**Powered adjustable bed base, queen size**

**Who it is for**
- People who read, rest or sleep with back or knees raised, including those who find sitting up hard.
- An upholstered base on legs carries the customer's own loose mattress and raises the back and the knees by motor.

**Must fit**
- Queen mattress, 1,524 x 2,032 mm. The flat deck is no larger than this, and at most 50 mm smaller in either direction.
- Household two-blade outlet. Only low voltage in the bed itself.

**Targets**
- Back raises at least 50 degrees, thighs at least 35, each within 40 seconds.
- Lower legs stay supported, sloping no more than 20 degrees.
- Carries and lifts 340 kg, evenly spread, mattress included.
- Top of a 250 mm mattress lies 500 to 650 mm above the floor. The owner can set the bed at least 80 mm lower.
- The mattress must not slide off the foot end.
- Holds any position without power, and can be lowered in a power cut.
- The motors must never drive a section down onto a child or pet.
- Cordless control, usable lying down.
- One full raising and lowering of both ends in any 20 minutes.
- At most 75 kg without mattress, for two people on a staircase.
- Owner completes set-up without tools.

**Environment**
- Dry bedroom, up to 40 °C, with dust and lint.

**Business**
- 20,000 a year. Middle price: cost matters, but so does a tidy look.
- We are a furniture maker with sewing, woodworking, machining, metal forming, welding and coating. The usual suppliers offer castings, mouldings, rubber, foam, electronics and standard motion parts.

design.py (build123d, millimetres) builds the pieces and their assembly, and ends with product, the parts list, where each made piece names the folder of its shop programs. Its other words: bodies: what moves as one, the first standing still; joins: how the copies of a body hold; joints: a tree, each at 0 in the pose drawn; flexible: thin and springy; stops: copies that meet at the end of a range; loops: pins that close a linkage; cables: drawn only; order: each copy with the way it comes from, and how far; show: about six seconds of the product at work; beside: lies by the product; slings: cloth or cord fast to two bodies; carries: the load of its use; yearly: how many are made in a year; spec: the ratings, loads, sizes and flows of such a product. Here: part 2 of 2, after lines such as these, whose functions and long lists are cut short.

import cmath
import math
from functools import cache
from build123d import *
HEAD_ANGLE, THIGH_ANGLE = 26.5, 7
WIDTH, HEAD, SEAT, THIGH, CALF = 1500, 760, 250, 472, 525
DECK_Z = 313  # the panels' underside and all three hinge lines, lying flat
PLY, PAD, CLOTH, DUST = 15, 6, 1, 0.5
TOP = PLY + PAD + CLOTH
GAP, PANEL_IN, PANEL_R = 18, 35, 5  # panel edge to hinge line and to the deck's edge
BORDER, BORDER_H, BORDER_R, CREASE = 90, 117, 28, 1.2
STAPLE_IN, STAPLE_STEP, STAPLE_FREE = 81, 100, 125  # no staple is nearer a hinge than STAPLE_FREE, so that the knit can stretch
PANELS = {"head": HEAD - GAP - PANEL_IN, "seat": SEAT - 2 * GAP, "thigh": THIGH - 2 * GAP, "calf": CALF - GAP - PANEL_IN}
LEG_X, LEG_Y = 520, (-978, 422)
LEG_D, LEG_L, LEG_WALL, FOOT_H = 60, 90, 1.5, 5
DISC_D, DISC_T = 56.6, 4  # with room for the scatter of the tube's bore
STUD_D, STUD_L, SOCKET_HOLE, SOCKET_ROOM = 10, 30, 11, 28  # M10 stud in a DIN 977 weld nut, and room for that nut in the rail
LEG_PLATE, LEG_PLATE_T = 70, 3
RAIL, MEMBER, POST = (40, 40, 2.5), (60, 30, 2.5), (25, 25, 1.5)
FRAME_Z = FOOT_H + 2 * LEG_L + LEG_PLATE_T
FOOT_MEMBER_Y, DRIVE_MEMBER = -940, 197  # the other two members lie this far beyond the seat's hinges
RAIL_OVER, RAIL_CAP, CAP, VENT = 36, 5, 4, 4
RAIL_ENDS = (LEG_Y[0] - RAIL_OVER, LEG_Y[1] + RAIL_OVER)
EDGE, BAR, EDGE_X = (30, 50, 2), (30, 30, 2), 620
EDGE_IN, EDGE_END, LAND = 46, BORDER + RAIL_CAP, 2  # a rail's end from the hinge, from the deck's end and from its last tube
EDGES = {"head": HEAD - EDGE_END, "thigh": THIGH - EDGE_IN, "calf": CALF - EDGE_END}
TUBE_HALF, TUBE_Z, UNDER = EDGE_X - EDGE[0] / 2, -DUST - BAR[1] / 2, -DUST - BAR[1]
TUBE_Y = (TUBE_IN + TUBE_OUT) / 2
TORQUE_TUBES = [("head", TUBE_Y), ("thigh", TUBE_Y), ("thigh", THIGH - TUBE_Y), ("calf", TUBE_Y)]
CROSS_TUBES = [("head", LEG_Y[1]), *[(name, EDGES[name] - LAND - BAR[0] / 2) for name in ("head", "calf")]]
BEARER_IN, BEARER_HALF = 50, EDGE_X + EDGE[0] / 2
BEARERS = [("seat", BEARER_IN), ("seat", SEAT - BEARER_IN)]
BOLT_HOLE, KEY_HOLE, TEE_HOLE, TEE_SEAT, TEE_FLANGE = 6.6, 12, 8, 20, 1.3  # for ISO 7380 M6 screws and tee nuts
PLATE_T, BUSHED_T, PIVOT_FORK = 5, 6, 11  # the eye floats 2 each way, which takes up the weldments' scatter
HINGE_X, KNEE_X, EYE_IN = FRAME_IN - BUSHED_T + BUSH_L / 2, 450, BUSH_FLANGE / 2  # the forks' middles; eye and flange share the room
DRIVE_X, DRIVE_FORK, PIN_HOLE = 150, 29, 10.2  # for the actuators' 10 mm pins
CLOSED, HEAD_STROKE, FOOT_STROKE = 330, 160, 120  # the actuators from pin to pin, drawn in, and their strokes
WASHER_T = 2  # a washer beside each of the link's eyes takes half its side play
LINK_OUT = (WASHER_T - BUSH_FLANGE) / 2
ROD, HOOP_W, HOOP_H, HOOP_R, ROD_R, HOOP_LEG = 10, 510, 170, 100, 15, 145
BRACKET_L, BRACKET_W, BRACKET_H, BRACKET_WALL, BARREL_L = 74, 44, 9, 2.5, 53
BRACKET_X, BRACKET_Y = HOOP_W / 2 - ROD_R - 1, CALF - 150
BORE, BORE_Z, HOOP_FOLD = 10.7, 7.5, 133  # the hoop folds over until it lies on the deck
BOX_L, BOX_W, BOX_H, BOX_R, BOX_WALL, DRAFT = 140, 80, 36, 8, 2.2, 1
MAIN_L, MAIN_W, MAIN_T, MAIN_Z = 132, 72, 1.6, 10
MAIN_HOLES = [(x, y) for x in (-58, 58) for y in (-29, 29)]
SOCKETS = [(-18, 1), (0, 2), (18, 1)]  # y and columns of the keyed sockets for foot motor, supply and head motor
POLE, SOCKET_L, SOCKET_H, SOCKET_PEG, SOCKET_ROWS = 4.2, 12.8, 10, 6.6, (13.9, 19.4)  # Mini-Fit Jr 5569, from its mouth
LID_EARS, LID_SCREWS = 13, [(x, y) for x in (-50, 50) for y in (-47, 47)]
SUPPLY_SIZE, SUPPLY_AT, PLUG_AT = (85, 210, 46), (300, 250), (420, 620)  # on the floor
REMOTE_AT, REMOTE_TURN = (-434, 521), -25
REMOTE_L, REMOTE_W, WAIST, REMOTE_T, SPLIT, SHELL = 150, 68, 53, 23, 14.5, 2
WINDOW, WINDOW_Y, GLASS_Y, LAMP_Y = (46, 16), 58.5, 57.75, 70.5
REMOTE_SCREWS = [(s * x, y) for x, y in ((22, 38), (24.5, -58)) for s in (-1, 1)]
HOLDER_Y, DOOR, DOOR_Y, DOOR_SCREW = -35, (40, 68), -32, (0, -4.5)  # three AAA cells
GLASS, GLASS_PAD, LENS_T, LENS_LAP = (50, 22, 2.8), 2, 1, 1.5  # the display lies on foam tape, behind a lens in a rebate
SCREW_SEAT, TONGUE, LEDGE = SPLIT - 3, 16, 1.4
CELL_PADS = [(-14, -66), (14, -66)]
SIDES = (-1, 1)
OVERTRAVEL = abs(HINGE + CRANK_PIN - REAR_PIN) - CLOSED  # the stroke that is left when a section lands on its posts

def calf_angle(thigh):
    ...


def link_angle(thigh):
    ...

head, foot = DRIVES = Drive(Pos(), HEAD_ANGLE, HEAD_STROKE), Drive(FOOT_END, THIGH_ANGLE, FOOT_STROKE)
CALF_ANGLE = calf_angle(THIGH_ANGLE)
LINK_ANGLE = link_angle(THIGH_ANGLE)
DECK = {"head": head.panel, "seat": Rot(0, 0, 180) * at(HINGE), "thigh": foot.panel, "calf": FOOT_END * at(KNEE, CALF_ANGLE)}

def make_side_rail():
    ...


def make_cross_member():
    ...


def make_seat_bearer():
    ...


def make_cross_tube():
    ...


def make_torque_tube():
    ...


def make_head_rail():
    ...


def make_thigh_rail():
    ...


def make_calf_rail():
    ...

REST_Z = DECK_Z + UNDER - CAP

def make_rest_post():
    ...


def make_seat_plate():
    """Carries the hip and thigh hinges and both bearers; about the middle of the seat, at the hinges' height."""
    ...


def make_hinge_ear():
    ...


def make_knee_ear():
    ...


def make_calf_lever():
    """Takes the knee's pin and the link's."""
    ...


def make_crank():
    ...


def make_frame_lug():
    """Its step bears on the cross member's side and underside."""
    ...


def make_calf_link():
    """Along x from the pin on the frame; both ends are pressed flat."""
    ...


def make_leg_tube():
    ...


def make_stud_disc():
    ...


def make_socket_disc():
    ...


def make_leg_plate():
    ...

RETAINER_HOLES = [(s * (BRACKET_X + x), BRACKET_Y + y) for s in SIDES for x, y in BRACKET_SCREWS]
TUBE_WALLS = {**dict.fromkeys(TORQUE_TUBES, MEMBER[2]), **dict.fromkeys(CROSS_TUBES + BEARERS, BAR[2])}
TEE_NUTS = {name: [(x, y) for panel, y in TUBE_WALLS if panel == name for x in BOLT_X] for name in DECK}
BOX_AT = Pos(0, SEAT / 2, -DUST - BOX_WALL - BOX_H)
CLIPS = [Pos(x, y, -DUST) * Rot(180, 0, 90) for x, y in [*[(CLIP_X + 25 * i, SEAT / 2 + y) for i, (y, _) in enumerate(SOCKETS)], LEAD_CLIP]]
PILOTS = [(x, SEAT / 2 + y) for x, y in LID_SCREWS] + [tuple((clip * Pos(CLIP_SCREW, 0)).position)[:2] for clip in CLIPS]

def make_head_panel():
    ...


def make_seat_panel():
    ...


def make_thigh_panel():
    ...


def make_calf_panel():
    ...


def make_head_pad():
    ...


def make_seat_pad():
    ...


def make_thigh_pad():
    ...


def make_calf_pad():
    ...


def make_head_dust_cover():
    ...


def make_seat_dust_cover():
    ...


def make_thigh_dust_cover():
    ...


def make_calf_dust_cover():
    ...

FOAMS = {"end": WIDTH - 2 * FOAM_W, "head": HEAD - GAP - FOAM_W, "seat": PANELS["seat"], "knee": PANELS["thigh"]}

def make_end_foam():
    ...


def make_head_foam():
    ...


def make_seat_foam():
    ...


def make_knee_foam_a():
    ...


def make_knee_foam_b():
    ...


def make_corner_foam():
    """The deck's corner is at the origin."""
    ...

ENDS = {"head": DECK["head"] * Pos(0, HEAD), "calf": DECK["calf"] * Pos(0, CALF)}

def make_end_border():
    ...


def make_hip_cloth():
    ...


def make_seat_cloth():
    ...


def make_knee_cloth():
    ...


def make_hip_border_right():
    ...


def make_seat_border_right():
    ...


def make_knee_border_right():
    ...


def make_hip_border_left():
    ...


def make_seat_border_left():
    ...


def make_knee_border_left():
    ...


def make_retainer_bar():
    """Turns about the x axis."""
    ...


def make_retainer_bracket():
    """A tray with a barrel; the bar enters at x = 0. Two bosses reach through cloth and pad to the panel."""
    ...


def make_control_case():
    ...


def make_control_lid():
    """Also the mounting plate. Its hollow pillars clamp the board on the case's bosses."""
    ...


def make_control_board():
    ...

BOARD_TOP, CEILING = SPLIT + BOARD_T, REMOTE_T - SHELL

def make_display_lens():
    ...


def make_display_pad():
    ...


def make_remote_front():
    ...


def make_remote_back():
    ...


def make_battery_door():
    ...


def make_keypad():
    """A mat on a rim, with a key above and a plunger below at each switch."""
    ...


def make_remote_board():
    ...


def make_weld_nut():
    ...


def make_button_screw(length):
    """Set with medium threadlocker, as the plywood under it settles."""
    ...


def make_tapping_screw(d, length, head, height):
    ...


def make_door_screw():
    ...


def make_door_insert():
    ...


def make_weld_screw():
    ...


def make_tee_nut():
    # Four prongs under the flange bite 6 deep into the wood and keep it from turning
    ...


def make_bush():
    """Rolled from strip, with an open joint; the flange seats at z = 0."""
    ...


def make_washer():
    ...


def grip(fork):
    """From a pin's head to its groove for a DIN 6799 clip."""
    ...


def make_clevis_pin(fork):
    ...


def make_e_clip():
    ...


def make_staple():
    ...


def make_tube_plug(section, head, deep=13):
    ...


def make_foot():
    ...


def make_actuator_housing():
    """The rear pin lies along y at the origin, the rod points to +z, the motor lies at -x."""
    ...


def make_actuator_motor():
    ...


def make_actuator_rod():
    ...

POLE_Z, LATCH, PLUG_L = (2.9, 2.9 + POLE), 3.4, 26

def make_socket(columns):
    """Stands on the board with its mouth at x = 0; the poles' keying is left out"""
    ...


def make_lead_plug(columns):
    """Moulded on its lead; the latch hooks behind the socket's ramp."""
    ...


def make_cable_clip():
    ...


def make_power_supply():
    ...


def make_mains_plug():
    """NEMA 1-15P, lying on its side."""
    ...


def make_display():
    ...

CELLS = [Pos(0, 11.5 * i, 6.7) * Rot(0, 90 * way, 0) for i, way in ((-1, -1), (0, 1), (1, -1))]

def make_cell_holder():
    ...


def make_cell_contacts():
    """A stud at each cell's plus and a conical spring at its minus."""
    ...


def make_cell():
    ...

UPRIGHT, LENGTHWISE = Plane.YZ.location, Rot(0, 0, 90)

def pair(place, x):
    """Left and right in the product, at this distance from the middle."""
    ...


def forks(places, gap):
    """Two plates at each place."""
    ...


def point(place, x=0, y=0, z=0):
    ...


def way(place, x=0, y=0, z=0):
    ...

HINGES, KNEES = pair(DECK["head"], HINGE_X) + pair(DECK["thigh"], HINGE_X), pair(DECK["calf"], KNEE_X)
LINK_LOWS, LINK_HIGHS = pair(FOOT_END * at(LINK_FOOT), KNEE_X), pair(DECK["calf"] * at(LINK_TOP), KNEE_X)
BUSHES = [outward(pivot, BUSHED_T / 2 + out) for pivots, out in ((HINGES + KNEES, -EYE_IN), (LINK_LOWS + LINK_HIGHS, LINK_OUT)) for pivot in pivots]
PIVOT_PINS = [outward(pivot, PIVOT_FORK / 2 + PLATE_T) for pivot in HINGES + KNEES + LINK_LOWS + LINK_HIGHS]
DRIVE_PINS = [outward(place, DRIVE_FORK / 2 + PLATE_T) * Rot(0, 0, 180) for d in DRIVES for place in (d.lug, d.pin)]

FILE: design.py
PIN_CLIPS = [pin * Pos(0, 0, -grip(fork) - 1) for pins, fork in ((PIVOT_PINS, PIVOT_FORK), (DRIVE_PINS, DRIVE_FORK)) for pin in pins]
LEGS = [Pos(s * LEG_X, y, FOOT_H) for y in LEG_Y for s in SIDES]
SECTIONS = [leg * Pos(0, 0, z) for z in (LEG_L, 0) for leg in LEGS]

STUD_Z = LEG_L - DISC_T  # flush, so that disc and rim seat together
MEMBERS = [Pos(0, y, FRAME_Z + MEMBER[1] / 2) for y in (FOOT_MEMBER_Y, -SEAT - DRIVE_MEMBER, DRIVE_MEMBER)]
POSTS = [Pos(s * LEG_X, y, REST_Z) for y in (LEG_Y[1], TUBE_Y - SEAT - THIGH) for s in SIDES]
RAILS = {name: pair(DECK[name] * Pos(0, 0, -DUST - EDGE[1] / 2), EDGE_X) for name in EDGES}
BOLTED = [(DECK[name] * Pos(x, y), TUBE_WALLS[name, y]) for name in DECK for x, y in TEE_NUTS[name]]
BRACKETS = [DECK["calf"] * Pos(s * BRACKET_X, BRACKET_Y, TOP) * Rot(0, 0, 90 - 90 * s) for s in SIDES]
HOOP_REST = math.degrees(math.asin((BORE_Z - ROD / 2 - CLOTH) / (CALF - BORDER_R - BRACKET_Y)))
HOOP = DECK["calf"] * Pos(0, BRACKET_Y, TOP + BORE_Z) * Rot(-HOOP_REST, 0, 0)
BOX = DECK["seat"] * BOX_AT
PORTS = [BOX * Pos(MAIN_L / 2, y, MAIN_Z + MAIN_T) for y, _ in SOCKETS]
REMOTE = DECK["head"] * Pos(*REMOTE_AT, TOP) * Rot(0, 0, REMOTE_TURN)
HOLDER = REMOTE * Pos(0, HOLDER_Y, SPLIT) * Rot(0, 0, 90) * Rot(180, 0, 0)
SUPPLY, PLUG = Pos(*SUPPLY_AT), Pos(*PLUG_AT)


def row(start, end):
    """Staples at even steps."""
    steps = round((end - start) / STAPLE_STEP)
    return [start + (end - start) * i / max(steps, 1) for i in range(steps + 1)]


def staples(name):
    places = [Pos(s * (WIDTH / 2 - STAPLE_IN), y) * LENGTHWISE for s in SIDES for y in row(STAPLE_FREE, GAP + PANELS[name] - (80 if name in ENDS else STAPLE_FREE - GAP))]
    if name in ENDS:
        places += [Pos(x, GAP + PANELS[name] + PANEL_IN - STAPLE_IN) for x in row(120 - WIDTH / 2, WIDTH / 2 - 120)]
    return [DECK[name] * place * Pos(0, 0, -CLOTH) * Rot(180, 0, 0) for place in places]


def beside(name, side, length):
    """A length of foam along a panel's edge."""
    return DECK[name] * Pos(side * WIDTH / 2, GAP + length / 2) * Rot(0, 0, 90 - 90 * side)


def under(tubes):
    return [DECK[name] * Pos(0, y, TUBE_Z) for name, y in tubes]


def put(piece, places):
    return [place * piece for place in places]


if __name__ == "__main__":
    assembly = Compound(children=[
        *put(make_side_rail(), [Pos(s * LEG_X, 0, FRAME_Z + RAIL[1] / 2) * LENGTHWISE for s in SIDES]),  # Side rail
        *put(make_cross_member(), MEMBERS),  # Cross member
        *put(make_seat_plate(), [Pos(s * (HINGE_X - EYE_IN), -SEAT / 2, DECK_Z) * Rot(0, 0, 90 - 90 * s) * UPRIGHT for s in SIDES]),  # Seat plate
        *put(make_seat_bearer(), under(BEARERS)),  # Seat bearer
        *put(make_tube_plug(BAR, CAP), [bearer * Pos(s * BEARER_HALF, 0) * Rot(0, 90 * s, 0) for bearer in under(BEARERS) for s in SIDES]),  # Bearer plug
        *put(make_frame_lug(), forks([d.lug for d in DRIVES], DRIVE_FORK) + forks(LINK_LOWS, PIVOT_FORK)),  # Frame lug
        *put(make_rest_post(), [post * Rot(0, 90, 0) for post in POSTS]),  # Rest post
        *put(make_tube_plug(POST, CAP), POSTS),  # Rest cap
        *put(make_tube_plug(RAIL, RAIL_CAP), [Pos(s * LEG_X, y, FRAME_Z + RAIL[1] / 2) * Rot(turn, 0, 0) for y, turn in zip(RAIL_ENDS, (90, -90)) for s in SIDES]),  # Rail plug
        *put(make_leg_plate(), [leg * Pos(0, 0, 2 * LEG_L + LEG_PLATE_T / 2) for leg in LEGS]),  # Leg plate
        *put(make_leg_tube(), SECTIONS),  # Leg tube
        *put(make_stud_disc(), [section * Pos(0, 0, STUD_Z + DISC_T / 2) for section in SECTIONS]),  # Stud disc
        *put(make_weld_screw(), [section * Pos(0, 0, STUD_Z) for section in SECTIONS]),  # Leg stud
        *put(make_socket_disc(), [leg * Pos(0, 0, LEG_L + DISC_T / 2) for leg in LEGS]),  # Socket disc
        *put(make_weld_nut(), [leg * Pos(0, 0, z) for z in (2 * LEG_L + LEG_PLATE_T, LEG_L + DISC_T) for leg in LEGS]),  # Leg socket
        *put(make_foot(), [leg * Rot(180, 0, 0) for leg in LEGS]),  # Foot
        *put(make_head_rail(), [rail * LENGTHWISE for rail in RAILS["head"]]),  # Head rail
        *put(make_thigh_rail(), [rail * LENGTHWISE for rail in RAILS["thigh"]]),  # Thigh rail
        *put(make_calf_rail(), [rail * LENGTHWISE for rail in RAILS["calf"]]),  # Calf rail
        *put(make_tube_plug(EDGE, RAIL_CAP, 17), [rail * Pos(0, y) * Rot(turn, 0, 90) for name in RAILS for rail in RAILS[name] for y, turn in ((EDGE_IN, 90), (EDGES[name], -90))]),  # Deck rail plug
        *put(make_torque_tube(), under(TORQUE_TUBES)),  # Torque tube
        *put(make_cross_tube(), under(CROSS_TUBES)),  # Cross tube
        *put(make_crank(), forks([d.panel * Pos(DRIVE_X, 0) for d in DRIVES], DRIVE_FORK)),  # Crank
        *put(make_hinge_ear(), forks(HINGES, PIVOT_FORK)),  # Hinge ear
        *put(make_knee_ear(), [place * UPRIGHT for place in pair(DECK["thigh"] * Pos(0, THIGH) * Rot(0, 0, 180), KNEE_X - EYE_IN)]),  # Knee ear
        *put(make_calf_lever(), forks(KNEES, PIVOT_FORK)),  # Calf lever
        *put(make_calf_link(), [low * Pos(-s * LINK_OUT, 0) * Rot(LINK_ANGLE, 0, 0) * UPRIGHT * Rot(90 + 90 * s, 0, 0) for low, s in zip(LINK_LOWS, SIDES)]),  # Calf link
        *put(make_bush(), BUSHES),  # Pivot bush
        *put(make_washer(), [bush * Pos(0, 0, -BUSHED_T - WASHER_T) for bush in BUSHES[6:]]),  # Pivot washer
        *put(make_clevis_pin(PIVOT_FORK), PIVOT_PINS),  # Pivot pin
        *put(make_clevis_pin(DRIVE_FORK), DRIVE_PINS),  # Actuator pin
        *put(make_e_clip(), PIN_CLIPS),  # Pin clip
        head.housing * make_actuator_housing(),  # Head actuator-1
        head.housing * make_actuator_motor(),  # Head motor-1
        head.rod * make_actuator_rod(),  # Head rod-1
        foot.housing * make_actuator_housing(),  # Foot actuator-1
        foot.housing * make_actuator_motor(),  # Foot motor-1
        foot.rod * make_actuator_rod(),  # Foot rod-1
        DECK["head"] * make_head_panel(),  # Head panel-1
        DECK["seat"] * make_seat_panel(),  # Seat panel-1
        DECK["thigh"] * make_thigh_panel(),  # Thigh panel-1
        DECK["calf"] * make_calf_panel(),  # Calf panel-1
        *put(make_tee_nut(), [*[bolt * Pos(0, 0, PLY - TEE_FLANGE) for bolt, _ in BOLTED], *[DECK["calf"] * Pos(x, y) * Rot(180, 0, 0) for x, y in RETAINER_HOLES]]),  # Tee nut
        *put(make_button_screw(16), [bolt * Pos(0, 0, -DUST - wall) * Rot(180, 0, 0) for bolt, wall in BOLTED]),  # Deck bolt
        DECK["head"] * Pos(0, 0, -DUST) * make_head_dust_cover(),  # Head dust cover-1
        DECK["seat"] * Pos(0, 0, -DUST) * make_seat_dust_cover(),  # Seat dust cover-1
        DECK["thigh"] * Pos(0, 0, -DUST) * make_thigh_dust_cover(),  # Thigh dust cover-1
        DECK["calf"] * Pos(0, 0, -DUST) * make_calf_dust_cover(),  # Calf dust cover-1
        DECK["head"] * Pos(0, 0, PLY) * make_head_pad(),  # Head pad-1
        DECK["seat"] * Pos(0, 0, PLY) * make_seat_pad(),  # Seat pad-1
        DECK["thigh"] * Pos(0, 0, PLY) * make_thigh_pad(),  # Thigh pad-1
        DECK["calf"] * Pos(0, 0, PLY) * make_calf_pad(),  # Calf pad-1
        *put(make_end_foam(), [end * LENGTHWISE for end in ENDS.values()]),  # End foam
        *put(make_corner_foam(), [end * Pos(s * WIDTH / 2, 0) * Rot(0, 0, 45 - 45 * s) for end in ENDS.values() for s in SIDES]),  # Corner foam
        *put(make_head_foam(), [beside("head", s, FOAMS["head"]) for s in SIDES]),  # Head foam
        *put(make_seat_foam(), [beside("seat", s, FOAMS["seat"]) for s in SIDES]),  # Seat foam
        *put(make_knee_foam_a(), [beside("thigh", 1, FOAMS["knee"]), beside("calf", -1, FOAMS["knee"])]),  # Knee foam A
        *put(make_knee_foam_b(), [beside("thigh", -1, FOAMS["knee"]), beside("calf", 1, FOAMS["knee"])]),  # Knee foam B
        Pos() * make_hip_cloth(),  # Hip cloth-1
        Pos() * make_seat_cloth(),  # Seat cloth-1
        Pos() * make_knee_cloth(),  # Knee cloth-1
        Pos() * make_hip_border_left(),  # Hip border left-1
        Pos() * make_seat_border_left(),  # Seat border left-1
        Pos() * make_knee_border_left(),  # Knee border left-1
        Pos() * make_hip_border_right(),  # Hip border right-1
        Pos() * make_seat_border_right(),  # Seat border right-1
        Pos() * make_knee_border_right(),  # Knee border right-1
        *put(make_end_border(), ENDS.values()),  # End border
        *put(make_staple(), [place for name in DECK for place in staples(name)]),  # Staple
        HOOP * make_retainer_bar(),  # Retainer bar-1
        *put(make_retainer_bracket(), BRACKETS),  # Retainer bracket
        *put(make_button_screw(25), [DECK["calf"] * Pos(x, y, TOP + BRACKET_WALL) for x, y in RETAINER_HOLES]),  # Bracket screw
        BOX * make_control_case(),  # Control case-1
        BOX * Pos(0, 0, MAIN_Z) * make_control_board(),  # Control board-1

        BOX * Pos(0, 0, BOX_H) * make_control_lid(),  # Control lid-1

        *put(make_tapping_screw(2.9, 9.5, 5.5, 2.4), [BOX * Pos(x, y, MAIN_Z + MAIN_T + 2) for x, y in MAIN_HOLES]),  # Case screw
        *put(make_socket(1), PORTS[::2]),  # Motor socket
        *put(make_lead_plug(1), PORTS[::2]),  # Motor plug
        PORTS[1] * make_socket(2),  # Supply socket-1
        PORTS[1] * make_lead_plug(2),  # Supply plug-1
        *put(make_cable_clip(), [DECK["seat"] * clip for clip in CLIPS]),  # Cable clip
        *put(make_tapping_screw(4.2, 16, 8, 3.5), [DECK["seat"] * Pos(x, y, -DUST - (BOX_WALL if i < len(LID_SCREWS) else 2.4)) * Rot(180, 0, 0) for i, (x, y) in enumerate(PILOTS)]),  # Panel screw
        SUPPLY * make_power_supply(),  # Power supply-1
        PLUG * make_mains_plug(),  # Mains plug-1
        REMOTE * make_remote_back(),  # Remote back-1
        REMOTE * make_remote_front(),  # Remote front-1
        REMOTE * make_keypad(),  # Keypad-1
        REMOTE * Pos(0, 0, SPLIT) * make_remote_board(),  # Remote board-1
        REMOTE * Pos(0, GLASS_Y, BOARD_TOP + GLASS_PAD / 2) * make_display_pad(),  # Display pad-1
        REMOTE * Pos(0, GLASS_Y, BOARD_TOP + GLASS_PAD) * make_display(),  # Display-1
        REMOTE * Pos(0, WINDOW_Y, REMOTE_T - LENS_T / 2) * make_display_lens(),  # Display lens-1
        HOLDER * make_cell_holder(),  # Cell holder-1
        HOLDER * make_cell_contacts(),  # Cell contacts-1
        *put(make_cell(), [HOLDER * cell * Pos(0, 0, -20.9) for cell in CELLS]),  # Cell
        REMOTE * make_battery_door(),  # Battery door-1
        REMOTE * Pos(*DOOR_SCREW, SHELL) * Rot(180, 0, 0) * make_door_insert(),  # Door insert-1
        REMOTE * Pos(*DOOR_SCREW) * Rot(180, 0, 0) * make_door_screw(),  # Door screw-1
        *put(make_tapping_screw(2.2, 9.5, 4.2, 1.8), [REMOTE * Pos(x, y, SCREW_SEAT) * Rot(180, 0, 0) for x, y in REMOTE_SCREWS]),  # Remote screw
    ])


def n(name, *numbers):
    return [f"{name}-{i}" for i in numbers or (1,)]


def span(name, first, last):
    return n(name, *range(first, last + 1))


def made(material, finish, *names):
    return {name: {"folder": name.lower().replace(" ", "_"), "material": material, "finish": finish} for name in names}


def bought(name, material, finish, grams, *threads):
    """A thread is (male, diameter, pitch, from z, to z)."""
    return {"bought": name, "material": material, "finish": finish, "grams": grams,
            "threads": [{"male": male, "d": d, "pitch": pitch, "from": [0, 0, a], "to": [0, 0, b]} for male, d, pitch, a, b in threads]}


def joined(how, these, those):
    """Pair by pair, or each to a single one."""
    return [[a, b, how] for a, b in zip(these, those * len(these) if len(those) == 1 else those)]


def hinge(name, on, moves, place, **more):
    return {"name": name, "type": "hinge", "on": on, "moves": moves, "at": point(place), "axis": way(place, x=1), **more}


def step(copies, direction=None, travel=60, **more):
    return {"put": copies, **({"from": direction, "travel": travel} if direction else {}), **more}


def along(name, places, first=1, travel=30):
    """Each copy comes in along its own z."""
    return [step(n(name, first + i), way(place, z=1), travel) for i, place in enumerate(places)]


def shares(name, counts):
    """The copies that belong to each panel."""
    copies = iter(span(name, 1, sum(counts)))
    return {panel: [next(copies) for _ in range(count)] for panel, count in zip(DECK, counts)}


X, Y, Z = [1, 0, 0], [0, 1, 0], [0, 0, 1]
LEFT, FRONT, BELOW = [-1, 0, 0], [0, -1, 0], [0, 0, -1]
TEES, DECK_BOLTS = (shares(name, [len(TEE_NUTS[panel]) for panel in DECK]) for name in ("Tee nut", "Deck bolt"))
PLUGS = shares("Deck rail plug", [4 * (panel in RAILS) for panel in DECK])
TUBES = {"head": n("Torque tube") + n("Cross tube", 1, 2), "thigh": n("Torque tube", 2, 3), "calf": n("Torque tube", 4) + n("Cross tube", 3)}
PLATES = {"Torque tube-1": span("Hinge ear", 1, 4) + n("Crank", 1, 2), "Torque tube-2": span("Hinge ear", 5, 8) + n("Crank", 3, 4),
          "Torque tube-3": n("Knee ear", 1, 2), "Torque tube-4": span("Calf lever", 1, 4)}
SOCKET_COPIES, PLUG_COPIES = ([f"Motor {part}-1", f"Supply {part}-1", f"Motor {part}-2"] for part in ("socket", "plug"))
STAPLES = shares("Staple", [len(staples(panel)) for panel in DECK])
BRACKET_TEES = span("Tee nut", len(BOLTED) + 1, len(BOLTED) + len(RETAINER_HOLES))
LAYERS = {panel: [f"{panel.title()} {layer}-1" for layer in ("panel", "pad", "dust cover")] for panel in DECK}
FOAM = {"head": n("End foam") + n("Corner foam", 1, 2) + n("Head foam", 1, 2), "seat": n("Seat foam", 1, 2),
        "thigh": n("Knee foam A") + n("Knee foam B"), "calf": n("End foam", 2) + n("Corner foam", 3, 4) + n("Knee foam A", 2) + n("Knee foam B", 2)}
COVER = {fold: [f"{fold} {part}-1" for part in ("cloth", "border left", "border right")] for fold in ("Hip", "Seat", "Knee")}
HANDSET = [*[f"{name}-1" for name in ("Remote back", "Remote front", "Keypad", "Remote board", "Display pad", "Display", "Display lens", "Cell holder", "Cell contacts", "Battery door", "Door insert", "Door screw")], *span("Cell", 1, 3), *span("Remote screw", 1, 4)]
HEAD_UNIT, FOOT_UNIT = (f"electric bed actuator 24 V, 6000 N, 5 mm/s, stroke {d.stroke}, {CLOSED} between solid eyes, push-only (gravity release)" for d in DRIVES)
HOLDER_UNIT = "battery holder 3 x AAA, 52 x 36 x 12, leads, 4.5 V"


def section_copies(panel):
    steel = n(f"{panel.title()} rail", 1, 2) + TUBES[panel] + [copy for tube in TUBES[panel] for copy in PLATES.get(tube, [])]
    return steel + LAYERS[panel] + FOAM[panel] + TEES[panel] + DECK_BOLTS[panel] + PLUGS[panel] + STAPLES[panel]


def pins(*numbers):
    return n("Pivot pin", *numbers) + n("Pin clip", *numbers)


def drive_joints(end, panel, d):
    return [
        hinge(f"{end} swing", "frame", f"{end} actuator", d.lug),
        {"name": f"{end} drive", "type": "slide", "on": f"{end} actuator", "moves": f"{end} rod", "at": point(d.housing), "axis": way(d.housing, z=1),
         "range": [OVERTRAVEL - d.out, d.stroke - d.out], "holds_by": [f"{end.title()} actuator-1", f"{end.title()} rod-1"]},
        hinge(panel, "frame", panel, d.panel, range=[-d.angle, d.highest - d.angle]),
    ]


def frame_steps(panel, *more):
    """The plates are welded to their tubes, and these between the rails, in a jig that pins the eyes in line."""
    slant, down = way(DECK[panel], y=1, z=1), way(DECK[panel], z=-1)
    left, right = n(f"{panel.title()} rail", 1, 2)
    plates = [step(PLATES[tube], down) for tube in TUBES[panel] if tube in PLATES]
    plugs = [step(PLUGS[panel][i::2], way(DECK[panel], y=end), 20) for i, end in enumerate(SIDES)]
    return [{"group": f"{panel} frame", "steps": [step([left]), step(TUBES[panel], X), step([right], X), *plates, *plugs, *more]}, step([f"@{panel} frame"], slant, 300)]


def panel_steps(panel):
    up, down = way(DECK[panel], z=1), way(DECK[panel], z=-1)
    board, _, dust = LAYERS[panel]
    steps = [step([board]), step(TEES[panel], up), *[step(BRACKET_TEES, down)] * (panel == "calf"), step([dust], down)]
    return [{"group": panel, "steps": steps}, step([f"@{panel}"], Z), step(DECK_BOLTS[panel], down)]


def socket_group(k, carrier):
    return {"group": f"socket {k}", "steps": [step(carrier), step(n("Leg socket", k), Z)]}


def leg_steps(k):
    """Sections 1 to 4 are the upper ones."""
    groups = [{"group": f"stud {k}", "steps": [step(n("Stud disc", k)), step(n("Leg stud", k), BELOW)]}, *[socket_group(k + 4, n("Socket disc", k))] * (k <= 4)]
    lower = [f"@socket {k + 4}"] if k <= 4 else n("Foot", k - 4)
    return [*groups, {"group": f"leg {k}", "steps": [step(n("Leg tube", k)), step([f"@stud {k}"], Z), step(lower, BELOW)]}, step([f"@leg {k}"], BELOW)]


def clipped(i, direction):
    return ["frame", point(DECK["seat"] * CLIPS[i], z=3.7), direction]


def wiring(i, *route):
    """A two-core lead that comes through its clip to the plug in socket i."""
    inward = way(BOX, x=-1)
    return {"d": 5, "finish": "black rubber", "through": [*route, clipped(i, inward), ["frame", point(PORTS[i], PLUG_L, 0, SOCKET_H / 2), inward]]}


def motor_lead(end, d):
    return [f"{end} actuator", point(d.housing, -41.4, 0, -2), way(d.housing, z=-1)]


product = {
    "name": "Electric adjustable bed base, queen size",
    "yearly": 20000,
    "pieces": {
        **made("structural steel S355", "black paint", "Side rail", "Cross member", "Torque tube", "Cross tube", "Seat bearer", "Head rail", "Thigh rail", "Calf rail", "Crank", "Hinge ear", "Knee ear", "Calf lever"),
        **made("mild steel S235", "black paint", "Seat plate", "Frame lug", "Rest post", "Calf link", "Leg plate", "Leg tube", "Stud disc", "Socket disc"),
        **made("structural steel S355", "#77777c paint", "Retainer bar"),
        **made("plywood", "plywood", *[f"{panel.title()} panel" for panel in DECK]),
        **made("foam", "#b4b2b0 foam", *[f"{panel.title()} pad" for panel in DECK]),
        **made("foam", "#726d6e foam", "End foam", "Corner foam", "Head foam", "Seat foam", "Knee foam A", "Knee foam B"),
        **made("fabric", "black fabric", *[f"{panel.title()} dust cover" for panel in DECK]),
        **made("fabric", "#b4b2b0 fabric", *[f"{fold} cloth" for fold in COVER]),
        **made("fabric", "#726d6e fabric", "End border", *[f"{fold} border {side}" for fold in COVER for side in ("left", "right")]),
        **made("PA6-GF30", "black plastic", "Retainer bracket"),
        **made("ABS V0", "black plastic", "Control case", "Control lid"),
        **made("ABS", "black plastic", "Remote back", "Battery door"),
        **made("ABS", "#98969e plastic", "Remote front"),
        **made("PC", "#4b5048 glass", "Display lens"),
        **made("foam", "black foam", "Display pad"),
        **made("silicone", "#c3c9d0 rubber", "Keypad"),
        **made("FR4", "green", "Control board", "Remote board"),
        "Head actuator": bought(HEAD_UNIT, "aluminium and zinc", "aluminium", 905),
        "Head motor": bought(HEAD_UNIT, "steel", "black paint", 525),
        "Head rod": bought(HEAD_UNIT, "stainless steel", "chrome", 582),
        "Foot actuator": bought(FOOT_UNIT, "aluminium and zinc", "aluminium", 905),
        "Foot motor": bought(FOOT_UNIT, "steel", "black paint", 525),
        "Foot rod": bought(FOOT_UNIT, "stainless steel", "chrome", 582),
        "Actuator pin": bought("headed fork pin 10 x 45, grooved for an 8 mm E-clip, zinc-plated", "steel C45", "zinc steel", 31),
        "Pin clip": {"bought": "DIN6799 8", "flexible": True},
        "Pivot pin": bought("headed fork pin 10 x 27, grooved for an 8 mm E-clip, zinc-plated", "steel C45", "zinc steel", 21),
        "Pivot bush": bought("flanged composite bush 10 x 12 x 7, flange 18", "mild steel strip with sintered bronze and PTFE lining", "tin-plated steel", 2.9),
        "Pivot washer": {"bought": "ISO7089 M10"},
        "Leg stud": bought("weld screw DIN 34817 M10 x 30, unplated", "mild steel", "steel", 26, (True, STUD_D, 1.5, DISC_T, STUD_L)),
        "Leg socket": bought("flanged weld nut DIN 977 M10, unplated", "mild steel", "steel", 21, (False, STUD_D, 1.5, 0, 13)),
        "Foot": bought("tube end plug or cap, plug for tube dia. 60 x 1-2.5", "polyethylene", "black plastic", 15),
        "Rail plug": bought("tube end plug or cap, plug for tube 40 x 40 x 1-2.5", "polyethylene", "black plastic", 9),
        "Deck rail plug": bought("tube end plug or cap, plug for tube 50 x 30 x 1-2.5", "polyethylene", "black plastic", 9.5),
        "Bearer plug": bought("tube end plug or cap, plug for tube 30 x 30 x 1-2.5", "polyethylene", "black plastic", 4.9),
        "Rest cap": bought("tube end plug or cap, plug for tube 25 x 25 x 1-2.5", "polyethylene", "black plastic", 3.7),
        "Tee nut": bought("tee nut M6 x 12, four prongs, steel", "mild steel", "zinc steel", 4.4, (False, 6, 1, -10.7, TEE_FLANGE)),
        "Deck bolt": {"bought": "ISO7380 M6x16", "finish": "zinc steel"},
        "Bracket screw": {"bought": "ISO7380 M6x25", "finish": "blackened steel"},
        "Staple": bought("staple 80/10, crown 12.8 x leg 10, upholstery", "zinc steel", "zinc steel", 0.15),
        "Case screw": {"bought": "TAPPING 2.9x9.5"},
        "Panel screw": {"bought": "TAPPING 4.2x16"},
        "Remote screw": {"bought": "TAPPING 2.2x9.5"},
        "Door screw": {"bought": "ISO10642 M2x6", "finish": "blackened steel"},
        "Door insert": {"bought": "INSERT M2x4"},
        "Motor socket": bought("Mini-Fit Jr 5569 right-angle board socket, 2 poles, keyed, 9 A", "pa6", "white plastic", 1.3),
        "Supply socket": bought("Mini-Fit Jr 5569 right-angle board socket, 4 poles, keyed, 9 A a pole", "pa6", "white plastic", 2.5),
        "Motor plug": bought("Mini-Fit Jr 5557 latching plug, 2 poles, moulded on the actuator's lead", "pa6", "black plastic", 3),
        "Supply plug": bought("Mini-Fit Jr 5557 latching plug, 4 poles, moulded on the supply's lead", "pa6", "black plastic", 4),
        "Cable clip": {**bought("nylon P-clip 5 mm, 10 wide, M4, black", "pa6", "black plastic", 0.6), "flexible": True},
        "Power supply": bought("desktop power supply 100-240 V to 24 V, 10 A, 240 W, double insulated, fused and short-circuit proof, with a bay for two 9 V backup batteries", "ABS V0", "black plastic", 1100),
        "Mains plug": bought("moulded two-blade mains plug (NEMA 1-15P) on a 1.8 m cord, 10 A", "pvc", "black plastic", 25),
        "Display": bought("segment LCD glass 5 digits, 14 pins at 2.54, 50 x 22", "glass", "#4b5048 glass", 7.5),
        "Cell holder": bought(HOLDER_UNIT, "ABS", "black plastic", 6.5),
        "Cell contacts": {**bought(HOLDER_UNIT, "spring steel, nickel plated", "nickel", 1.1), "flexible": True},
        "Cell": {"bought": "CELL AAA"},
    },
    "bodies": {
        # Each length of the cover is fast to two sections; the remote only lies on the head, and is in the hand when that rises
        "frame": [],
        "head": section_copies("head") + pins(1, 2) + n("Actuator pin", 2) + n("Pin clip", 12) + n("End border") + COVER["Hip"] + HANDSET,
        "thigh": section_copies("thigh") + pins(3, 4) + n("Actuator pin", 4) + n("Pin clip", 14) + n("Pivot bush", 5, 6) + COVER["Seat"],
        "calf": section_copies("calf") + pins(5, 6, 9, 10) + n("End border", 2) + COVER["Knee"] + BRACKET_TEES + n("Retainer bracket", 1, 2) + span("Bracket screw", 1, 4),
        "retainer": n("Retainer bar"),
        "head actuator": n("Head actuator") + n("Head motor"), "head rod": n("Head rod"), "foot actuator": n("Foot actuator") + n("Foot motor"), "foot rod": n("Foot rod"),
        **{f"link {i}": n("Calf link", i) + n("Pivot bush", 6 + i, 8 + i) + n("Pivot washer", i, 2 + i) for i in (1, 2)},
    },
    "joins": [
        # MIG welds; nuts and studs are projection welded, and the legs' discs are fused flush by TIG
        *[join for rail in n("Side rail", 1, 2) for join in joined("weld", span("Cross member", 1, 3), [rail])],
        *[join for seat in n("Seat plate", 1, 2) for join in joined("weld", n("Seat bearer", 1, 2), [seat])],
        *joined("weld", n("Seat plate", 1, 2) + span("Rest post", 1, 4) + span("Leg plate", 1, 4), n("Side rail", 1, 2) * 5),
        *joined("weld", span("Frame lug", 1, 8), n("Cross member", 2, 2, 3, 3, 2, 2, 2, 2)),
        *[join for panel in RAILS for rail in n(f"{panel.title()} rail", 1, 2) for join in joined("weld", TUBES[panel], [rail])],
        *[join for tube in PLATES for join in joined("weld", PLATES[tube], [tube])],
        *joined("weld", span("Leg stud", 1, 8), span("Stud disc", 1, 8)),
        *joined("weld", span("Stud disc", 1, 8) + span("Socket disc", 1, 4), span("Leg tube", 1, 8) + span("Leg tube", 1, 4)),
        *joined("weld", span("Leg socket", 1, 8), span("Leg plate", 1, 4) + span("Socket disc", 1, 4)),
        *joined("press", span("Foot", 1, 4) + span("Rail plug", 1, 4), span("Leg tube", 5, 8) + n("Side rail", 1, 2, 1, 2)),
        *joined("press", span("Rest cap", 1, 4) + span("Bearer plug", 1, 4), span("Rest post", 1, 4) + n("Seat bearer", 1, 1, 2, 2)),
        *[join for panel in RAILS for join in joined("press", PLUGS[panel], n(f"{panel.title()} rail", 1, 1, 2, 2))],
        *joined("press", span("Pivot bush", 1, 10), n("Seat plate", 1, 2, 1, 2) + n("Knee ear", 1, 2) + n("Calf link", 1, 2, 1, 2)),
        *joined("snap", span("Pin clip", 1, 14), span("Pivot pin", 1, 10) + span("Actuator pin", 1, 4)),
        *joined("solder", SOCKET_COPIES, n("Control board")), *joined("snap", PLUG_COPIES, SOCKET_COPIES),
        *[join for panel in DECK for join in joined("glue", LAYERS[panel][1:] + FOAM[panel], LAYERS[panel][:1])],
        # A strip of adhesive under its seam across the seat keeps the top cloth from creeping
        *joined("glue", ["Hip cloth-1", "Seat cloth-1"], n("Seat pad")),
        *[join for cloth, *borders in COVER.values() for join in joined("sew", borders, [cloth])],
        *joined("sew", COVER["Hip"] + COVER["Knee"], COVER["Seat"] * 2),
        *joined("sew", COVER["Hip"], n("End border")), *joined("sew", COVER["Knee"], n("End border", 2)),
        # The display's pad is double-sided tape, and its lens has a rim of adhesive
        *joined("glue", ["Display pad-1", "Display-1", "Display lens-1", "Cell holder-1"], ["Remote board-1", "Display pad-1", "Remote front-1", "Remote board-1"]),
        ["Display-1", "Remote board-1", "solder"], ["Remote back-1", "Hip cloth-1", "rests"],
        # The insert is pressed in hot, flush with the ledge, so that the door bears on it
        ["Door insert-1", "Remote back-1", "press"],
    ],
    "joints": [
        *drive_joints("head", "head", head), *drive_joints("foot", "thigh", foot),
        hinge("knee", "thigh", "calf", DECK["calf"], range=[calf_angle(thigh) - thigh - CALF_ANGLE + THIGH_ANGLE for thigh in (foot.highest, 0)]),
        *[hinge(f"link {i}", "frame", f"link {i}", low, range=[link_angle(thigh) - LINK_ANGLE for thigh in (0, foot.highest)]) for i, low in enumerate(LINK_LOWS, 1)],
        hinge("retainer", "calf", "retainer", HOOP, range=[0, HOOP_FOLD], holds_by="hand"),
    ],
    "loops": [
        # The rods only push: a section sinks by its weight, and the motor never squeezes what gets under it
        *[{"between": [f"{end} rod", panel], "at": point(d.pin), "axis": X} for end, panel, d in (("head", "head", head), ("foot", "thigh", foot))],
        *[{"between": [f"link {i}", "calf"], "at": point(high), "axis": X} for i, high in enumerate(LINK_HIGHS, 1)],
    ],
    "stops": [{"joint": "head", "at": -HEAD_ANGLE, "between": ["Cross tube-1", "Rest cap-1"]}, {"joint": "thigh", "at": -THIGH_ANGLE, "between": ["Torque tube-3", "Rest cap-3"]}],
    "slings": [[copy, *bodies] for fold, bodies in zip(COVER, (("frame", "head"), ("frame", "thigh"), ("thigh", "calf"))) for copy in COVER[fold]],
    "cables": [
        wiring(0, motor_lead("foot", foot), ["frame", [-200, 150, 240], LEFT], ["frame", [-260, 80, 235], FRONT], ["frame", [-290, -90, 270], Z]),
        wiring(1, ["frame", point(SUPPLY, 0, -SUPPLY_SIZE[1] / 2, 20), FRONT], ["frame", [100, -80, 3], LEFT], ["frame", [-200, -125, 3], LEFT], ["frame", [-320, -125, 150], Z]),
        wiring(2, motor_lead("head", head), ["frame", [100, -400, 240], LEFT], ["frame", [40, -330, 235], Y], ["frame", [-40, -190, 262], [-1, 0.4, 0.4]], clipped(3, LEFT),
               ["frame", [-280, -172, 305], LEFT], ["frame", [-300, -158, 305], Y]),
        {"d": 5, "finish": "black rubber", "through": [["frame", point(SUPPLY, 0, SUPPLY_SIZE[1] / 2, 20), Y], ["frame", point(PLUG, 0, -35, 7), Y]]},
        *[{"d": 1.4, "finish": f"{colour} pvc", "through": [["head", point(REMOTE, x, HOLDER_Y - 26, SPLIT - 2.5), way(REMOTE, y=-1)], ["head", point(REMOTE, x, y, SPLIT), way(REMOTE, z=1)]]} for colour, (x, y) in zip(("red", "black"), CELL_PADS)],
    ],
    "order": [
        step(n("Side rail")), step(span("Cross member", 1, 3) + n("Seat plate"), X), step(n("Seat plate", 2), X), step(n("Side rail", 2), X),
        step(n("Seat bearer", 1, 2) + span("Rest post", 1, 4), Z), step(span("Frame lug", 1, 8), BELOW),
        *[socket_group(k, n("Leg plate", k)) for k in range(1, 5)], step([f"@socket {k}" for k in range(1, 5)], BELOW),
        step(span("Rest cap", 1, 4), Z), step(n("Rail plug", 1, 2), FRONT), step(n("Rail plug", 3, 4), Y), step(n("Bearer plug", 1, 3), X), step(n("Bearer plug", 2, 4), LEFT),
        *along("Pivot bush", BUSHES[:4]),
        *frame_steps("head"), *frame_steps("thigh", *along("Pivot bush", BUSHES[4:6], 5)), *frame_steps("calf"),
        *[{"group": f"link {i}", "steps": [step(n("Calf link", i)), step(n("Pivot bush", 6 + i, 8 + i), way(BUSHES[5 + i], z=1))]} for i in (1, 2)],
        step(["@link 1", "@link 2"], BELOW, 100), step(span("Pivot washer", 1, 4), BELOW), *along("Pivot pin", PIVOT_PINS),
        step(["Head actuator-1", "Head motor-1", "Head rod-1"], BELOW, 150), step(["Foot actuator-1", "Foot motor-1", "Foot rod-1"], BELOW, 150),
        *along("Actuator pin", DRIVE_PINS, travel=50), *[step(n("Pin clip", i), way(clip, x=-1), 20) for i, clip in enumerate(PIN_CLIPS, 1)],
        *[move for panel in DECK for move in panel_steps(panel)],
        {"group": "control board", "steps": [step(n("Control board")), step(SOCKET_COPIES, Z)]},
        {"group": "control box", "steps": [step(n("Control case")), step(["@control board"], Z), step(n("Control lid"), Z), step(span("Case screw", 1, 4), Z)]},
        step(["@control box"], BELOW, 100), step(span("Cable clip", 1, len(CLIPS)), BELOW, 60), step(span("Panel screw", 1, len(PILOTS)), BELOW, 250), step(PLUG_COPIES, LEFT, 30),
        *[step(LAYERS[panel][1:2], way(DECK[panel], z=1)) for panel in DECK],
        *[step([copy], way(DECK[panel], z=-1)) for panel in DECK for copy in FOAM[panel]],
        # Cloths and borders are first sewn into one cover, which is drawn over the deck and stapled
        *[step(copies[:1], Z) for copies in COVER.values()],
        *[step([copy], side, 120) for copies in COVER.values() for copy, side in zip(copies[1:], (LEFT, X))],

        *[step(n("End border", i), way(end, y=1), 120) for i, end in enumerate(ENDS.values(), 1)],

        *[step(STAPLES[panel], way(DECK[panel], z=-1), 20) for panel in DECK],
        {"group": "retainer", "steps": [step(n("Retainer bar")), *[step(n("Retainer bracket", i), way(bracket, x=-1), 70) for i, bracket in enumerate(BRACKETS, 1)]]},
        step(["@retainer"], way(DECK["calf"], z=1)), step(span("Bracket screw", 1, 4), way(DECK["calf"], z=1)),
        *[move for k in range(1, 9) for move in leg_steps(k)],
        {"group": "remote board", "steps": [step(n("Remote board")), step(n("Display pad"), way(REMOTE, z=1)), step(n("Display"), way(REMOTE, z=1)), step(["Cell holder-1", "Cell contacts-1"], way(REMOTE, z=-1))]},
        {"group": "remote back", "steps": [step(n("Remote back")), step(n("Door insert"), way(REMOTE, z=-1))]},
        {"group": "remote", "steps": [
            step(n("Remote front")), step(n("Display lens"), way(REMOTE, z=1)), *[step([copy], way(REMOTE, z=-1)) for copy in ("Keypad-1", "@remote board", "@remote back")],
            step(span("Remote screw", 1, 4), way(REMOTE, z=-1)), step(span("Cell", 1, 3), way(REMOTE, z=-1)),
            step(n("Battery door"), path=[way(REMOTE, y=2.5, z=-0.9), way(REMOTE, z=-30)], turn={"at": point(REMOTE, 0, DOOR_Y - DOOR[1] / 2, SHELL), "axis": way(REMOTE, x=1), "angle": -20}),
            step(n("Door screw"), way(REMOTE, z=-1))]},
        step(["@remote"], way(REMOTE, z=1)), step(["Power supply-1", "Mains plug-1"], Y, 600),
    ],
    "beside": ["Power supply-1", "Mains plug-1"],
    "show": [
        {"light": True, "seconds": 0.3},
        {"move": {"head drive": head.stroke - head.out, "foot drive": foot.stroke - foot.out}, "seconds": 2},
        {"move": {"head drive": OVERTRAVEL - head.out, "foot drive": OVERTRAVEL - foot.out}, "seconds": 3},
        {"move": {"head drive": 0, "foot drive": 0}, "seconds": 1.5},
    ],
    "carries": [{"on": [LAYERS[panel][0] for panel in DECK], "newtons": 3790}],
    "spec": {
        "volts": 24, "watts": 240, "ip": 20,
        # The rated load's moments are those of the flat deck, where the cranks' lever is 163; they fall faster than the lever as it rises
        "work": [{"drive": f"{end} drive", "by": "motor", "out": panel, "travel": travel, "newtons": moment, "rated": 6000} for end, panel, travel, moment in (("head", "head", 55, 550000), ("foot", "thigh", 40, 660000))],
    },
}
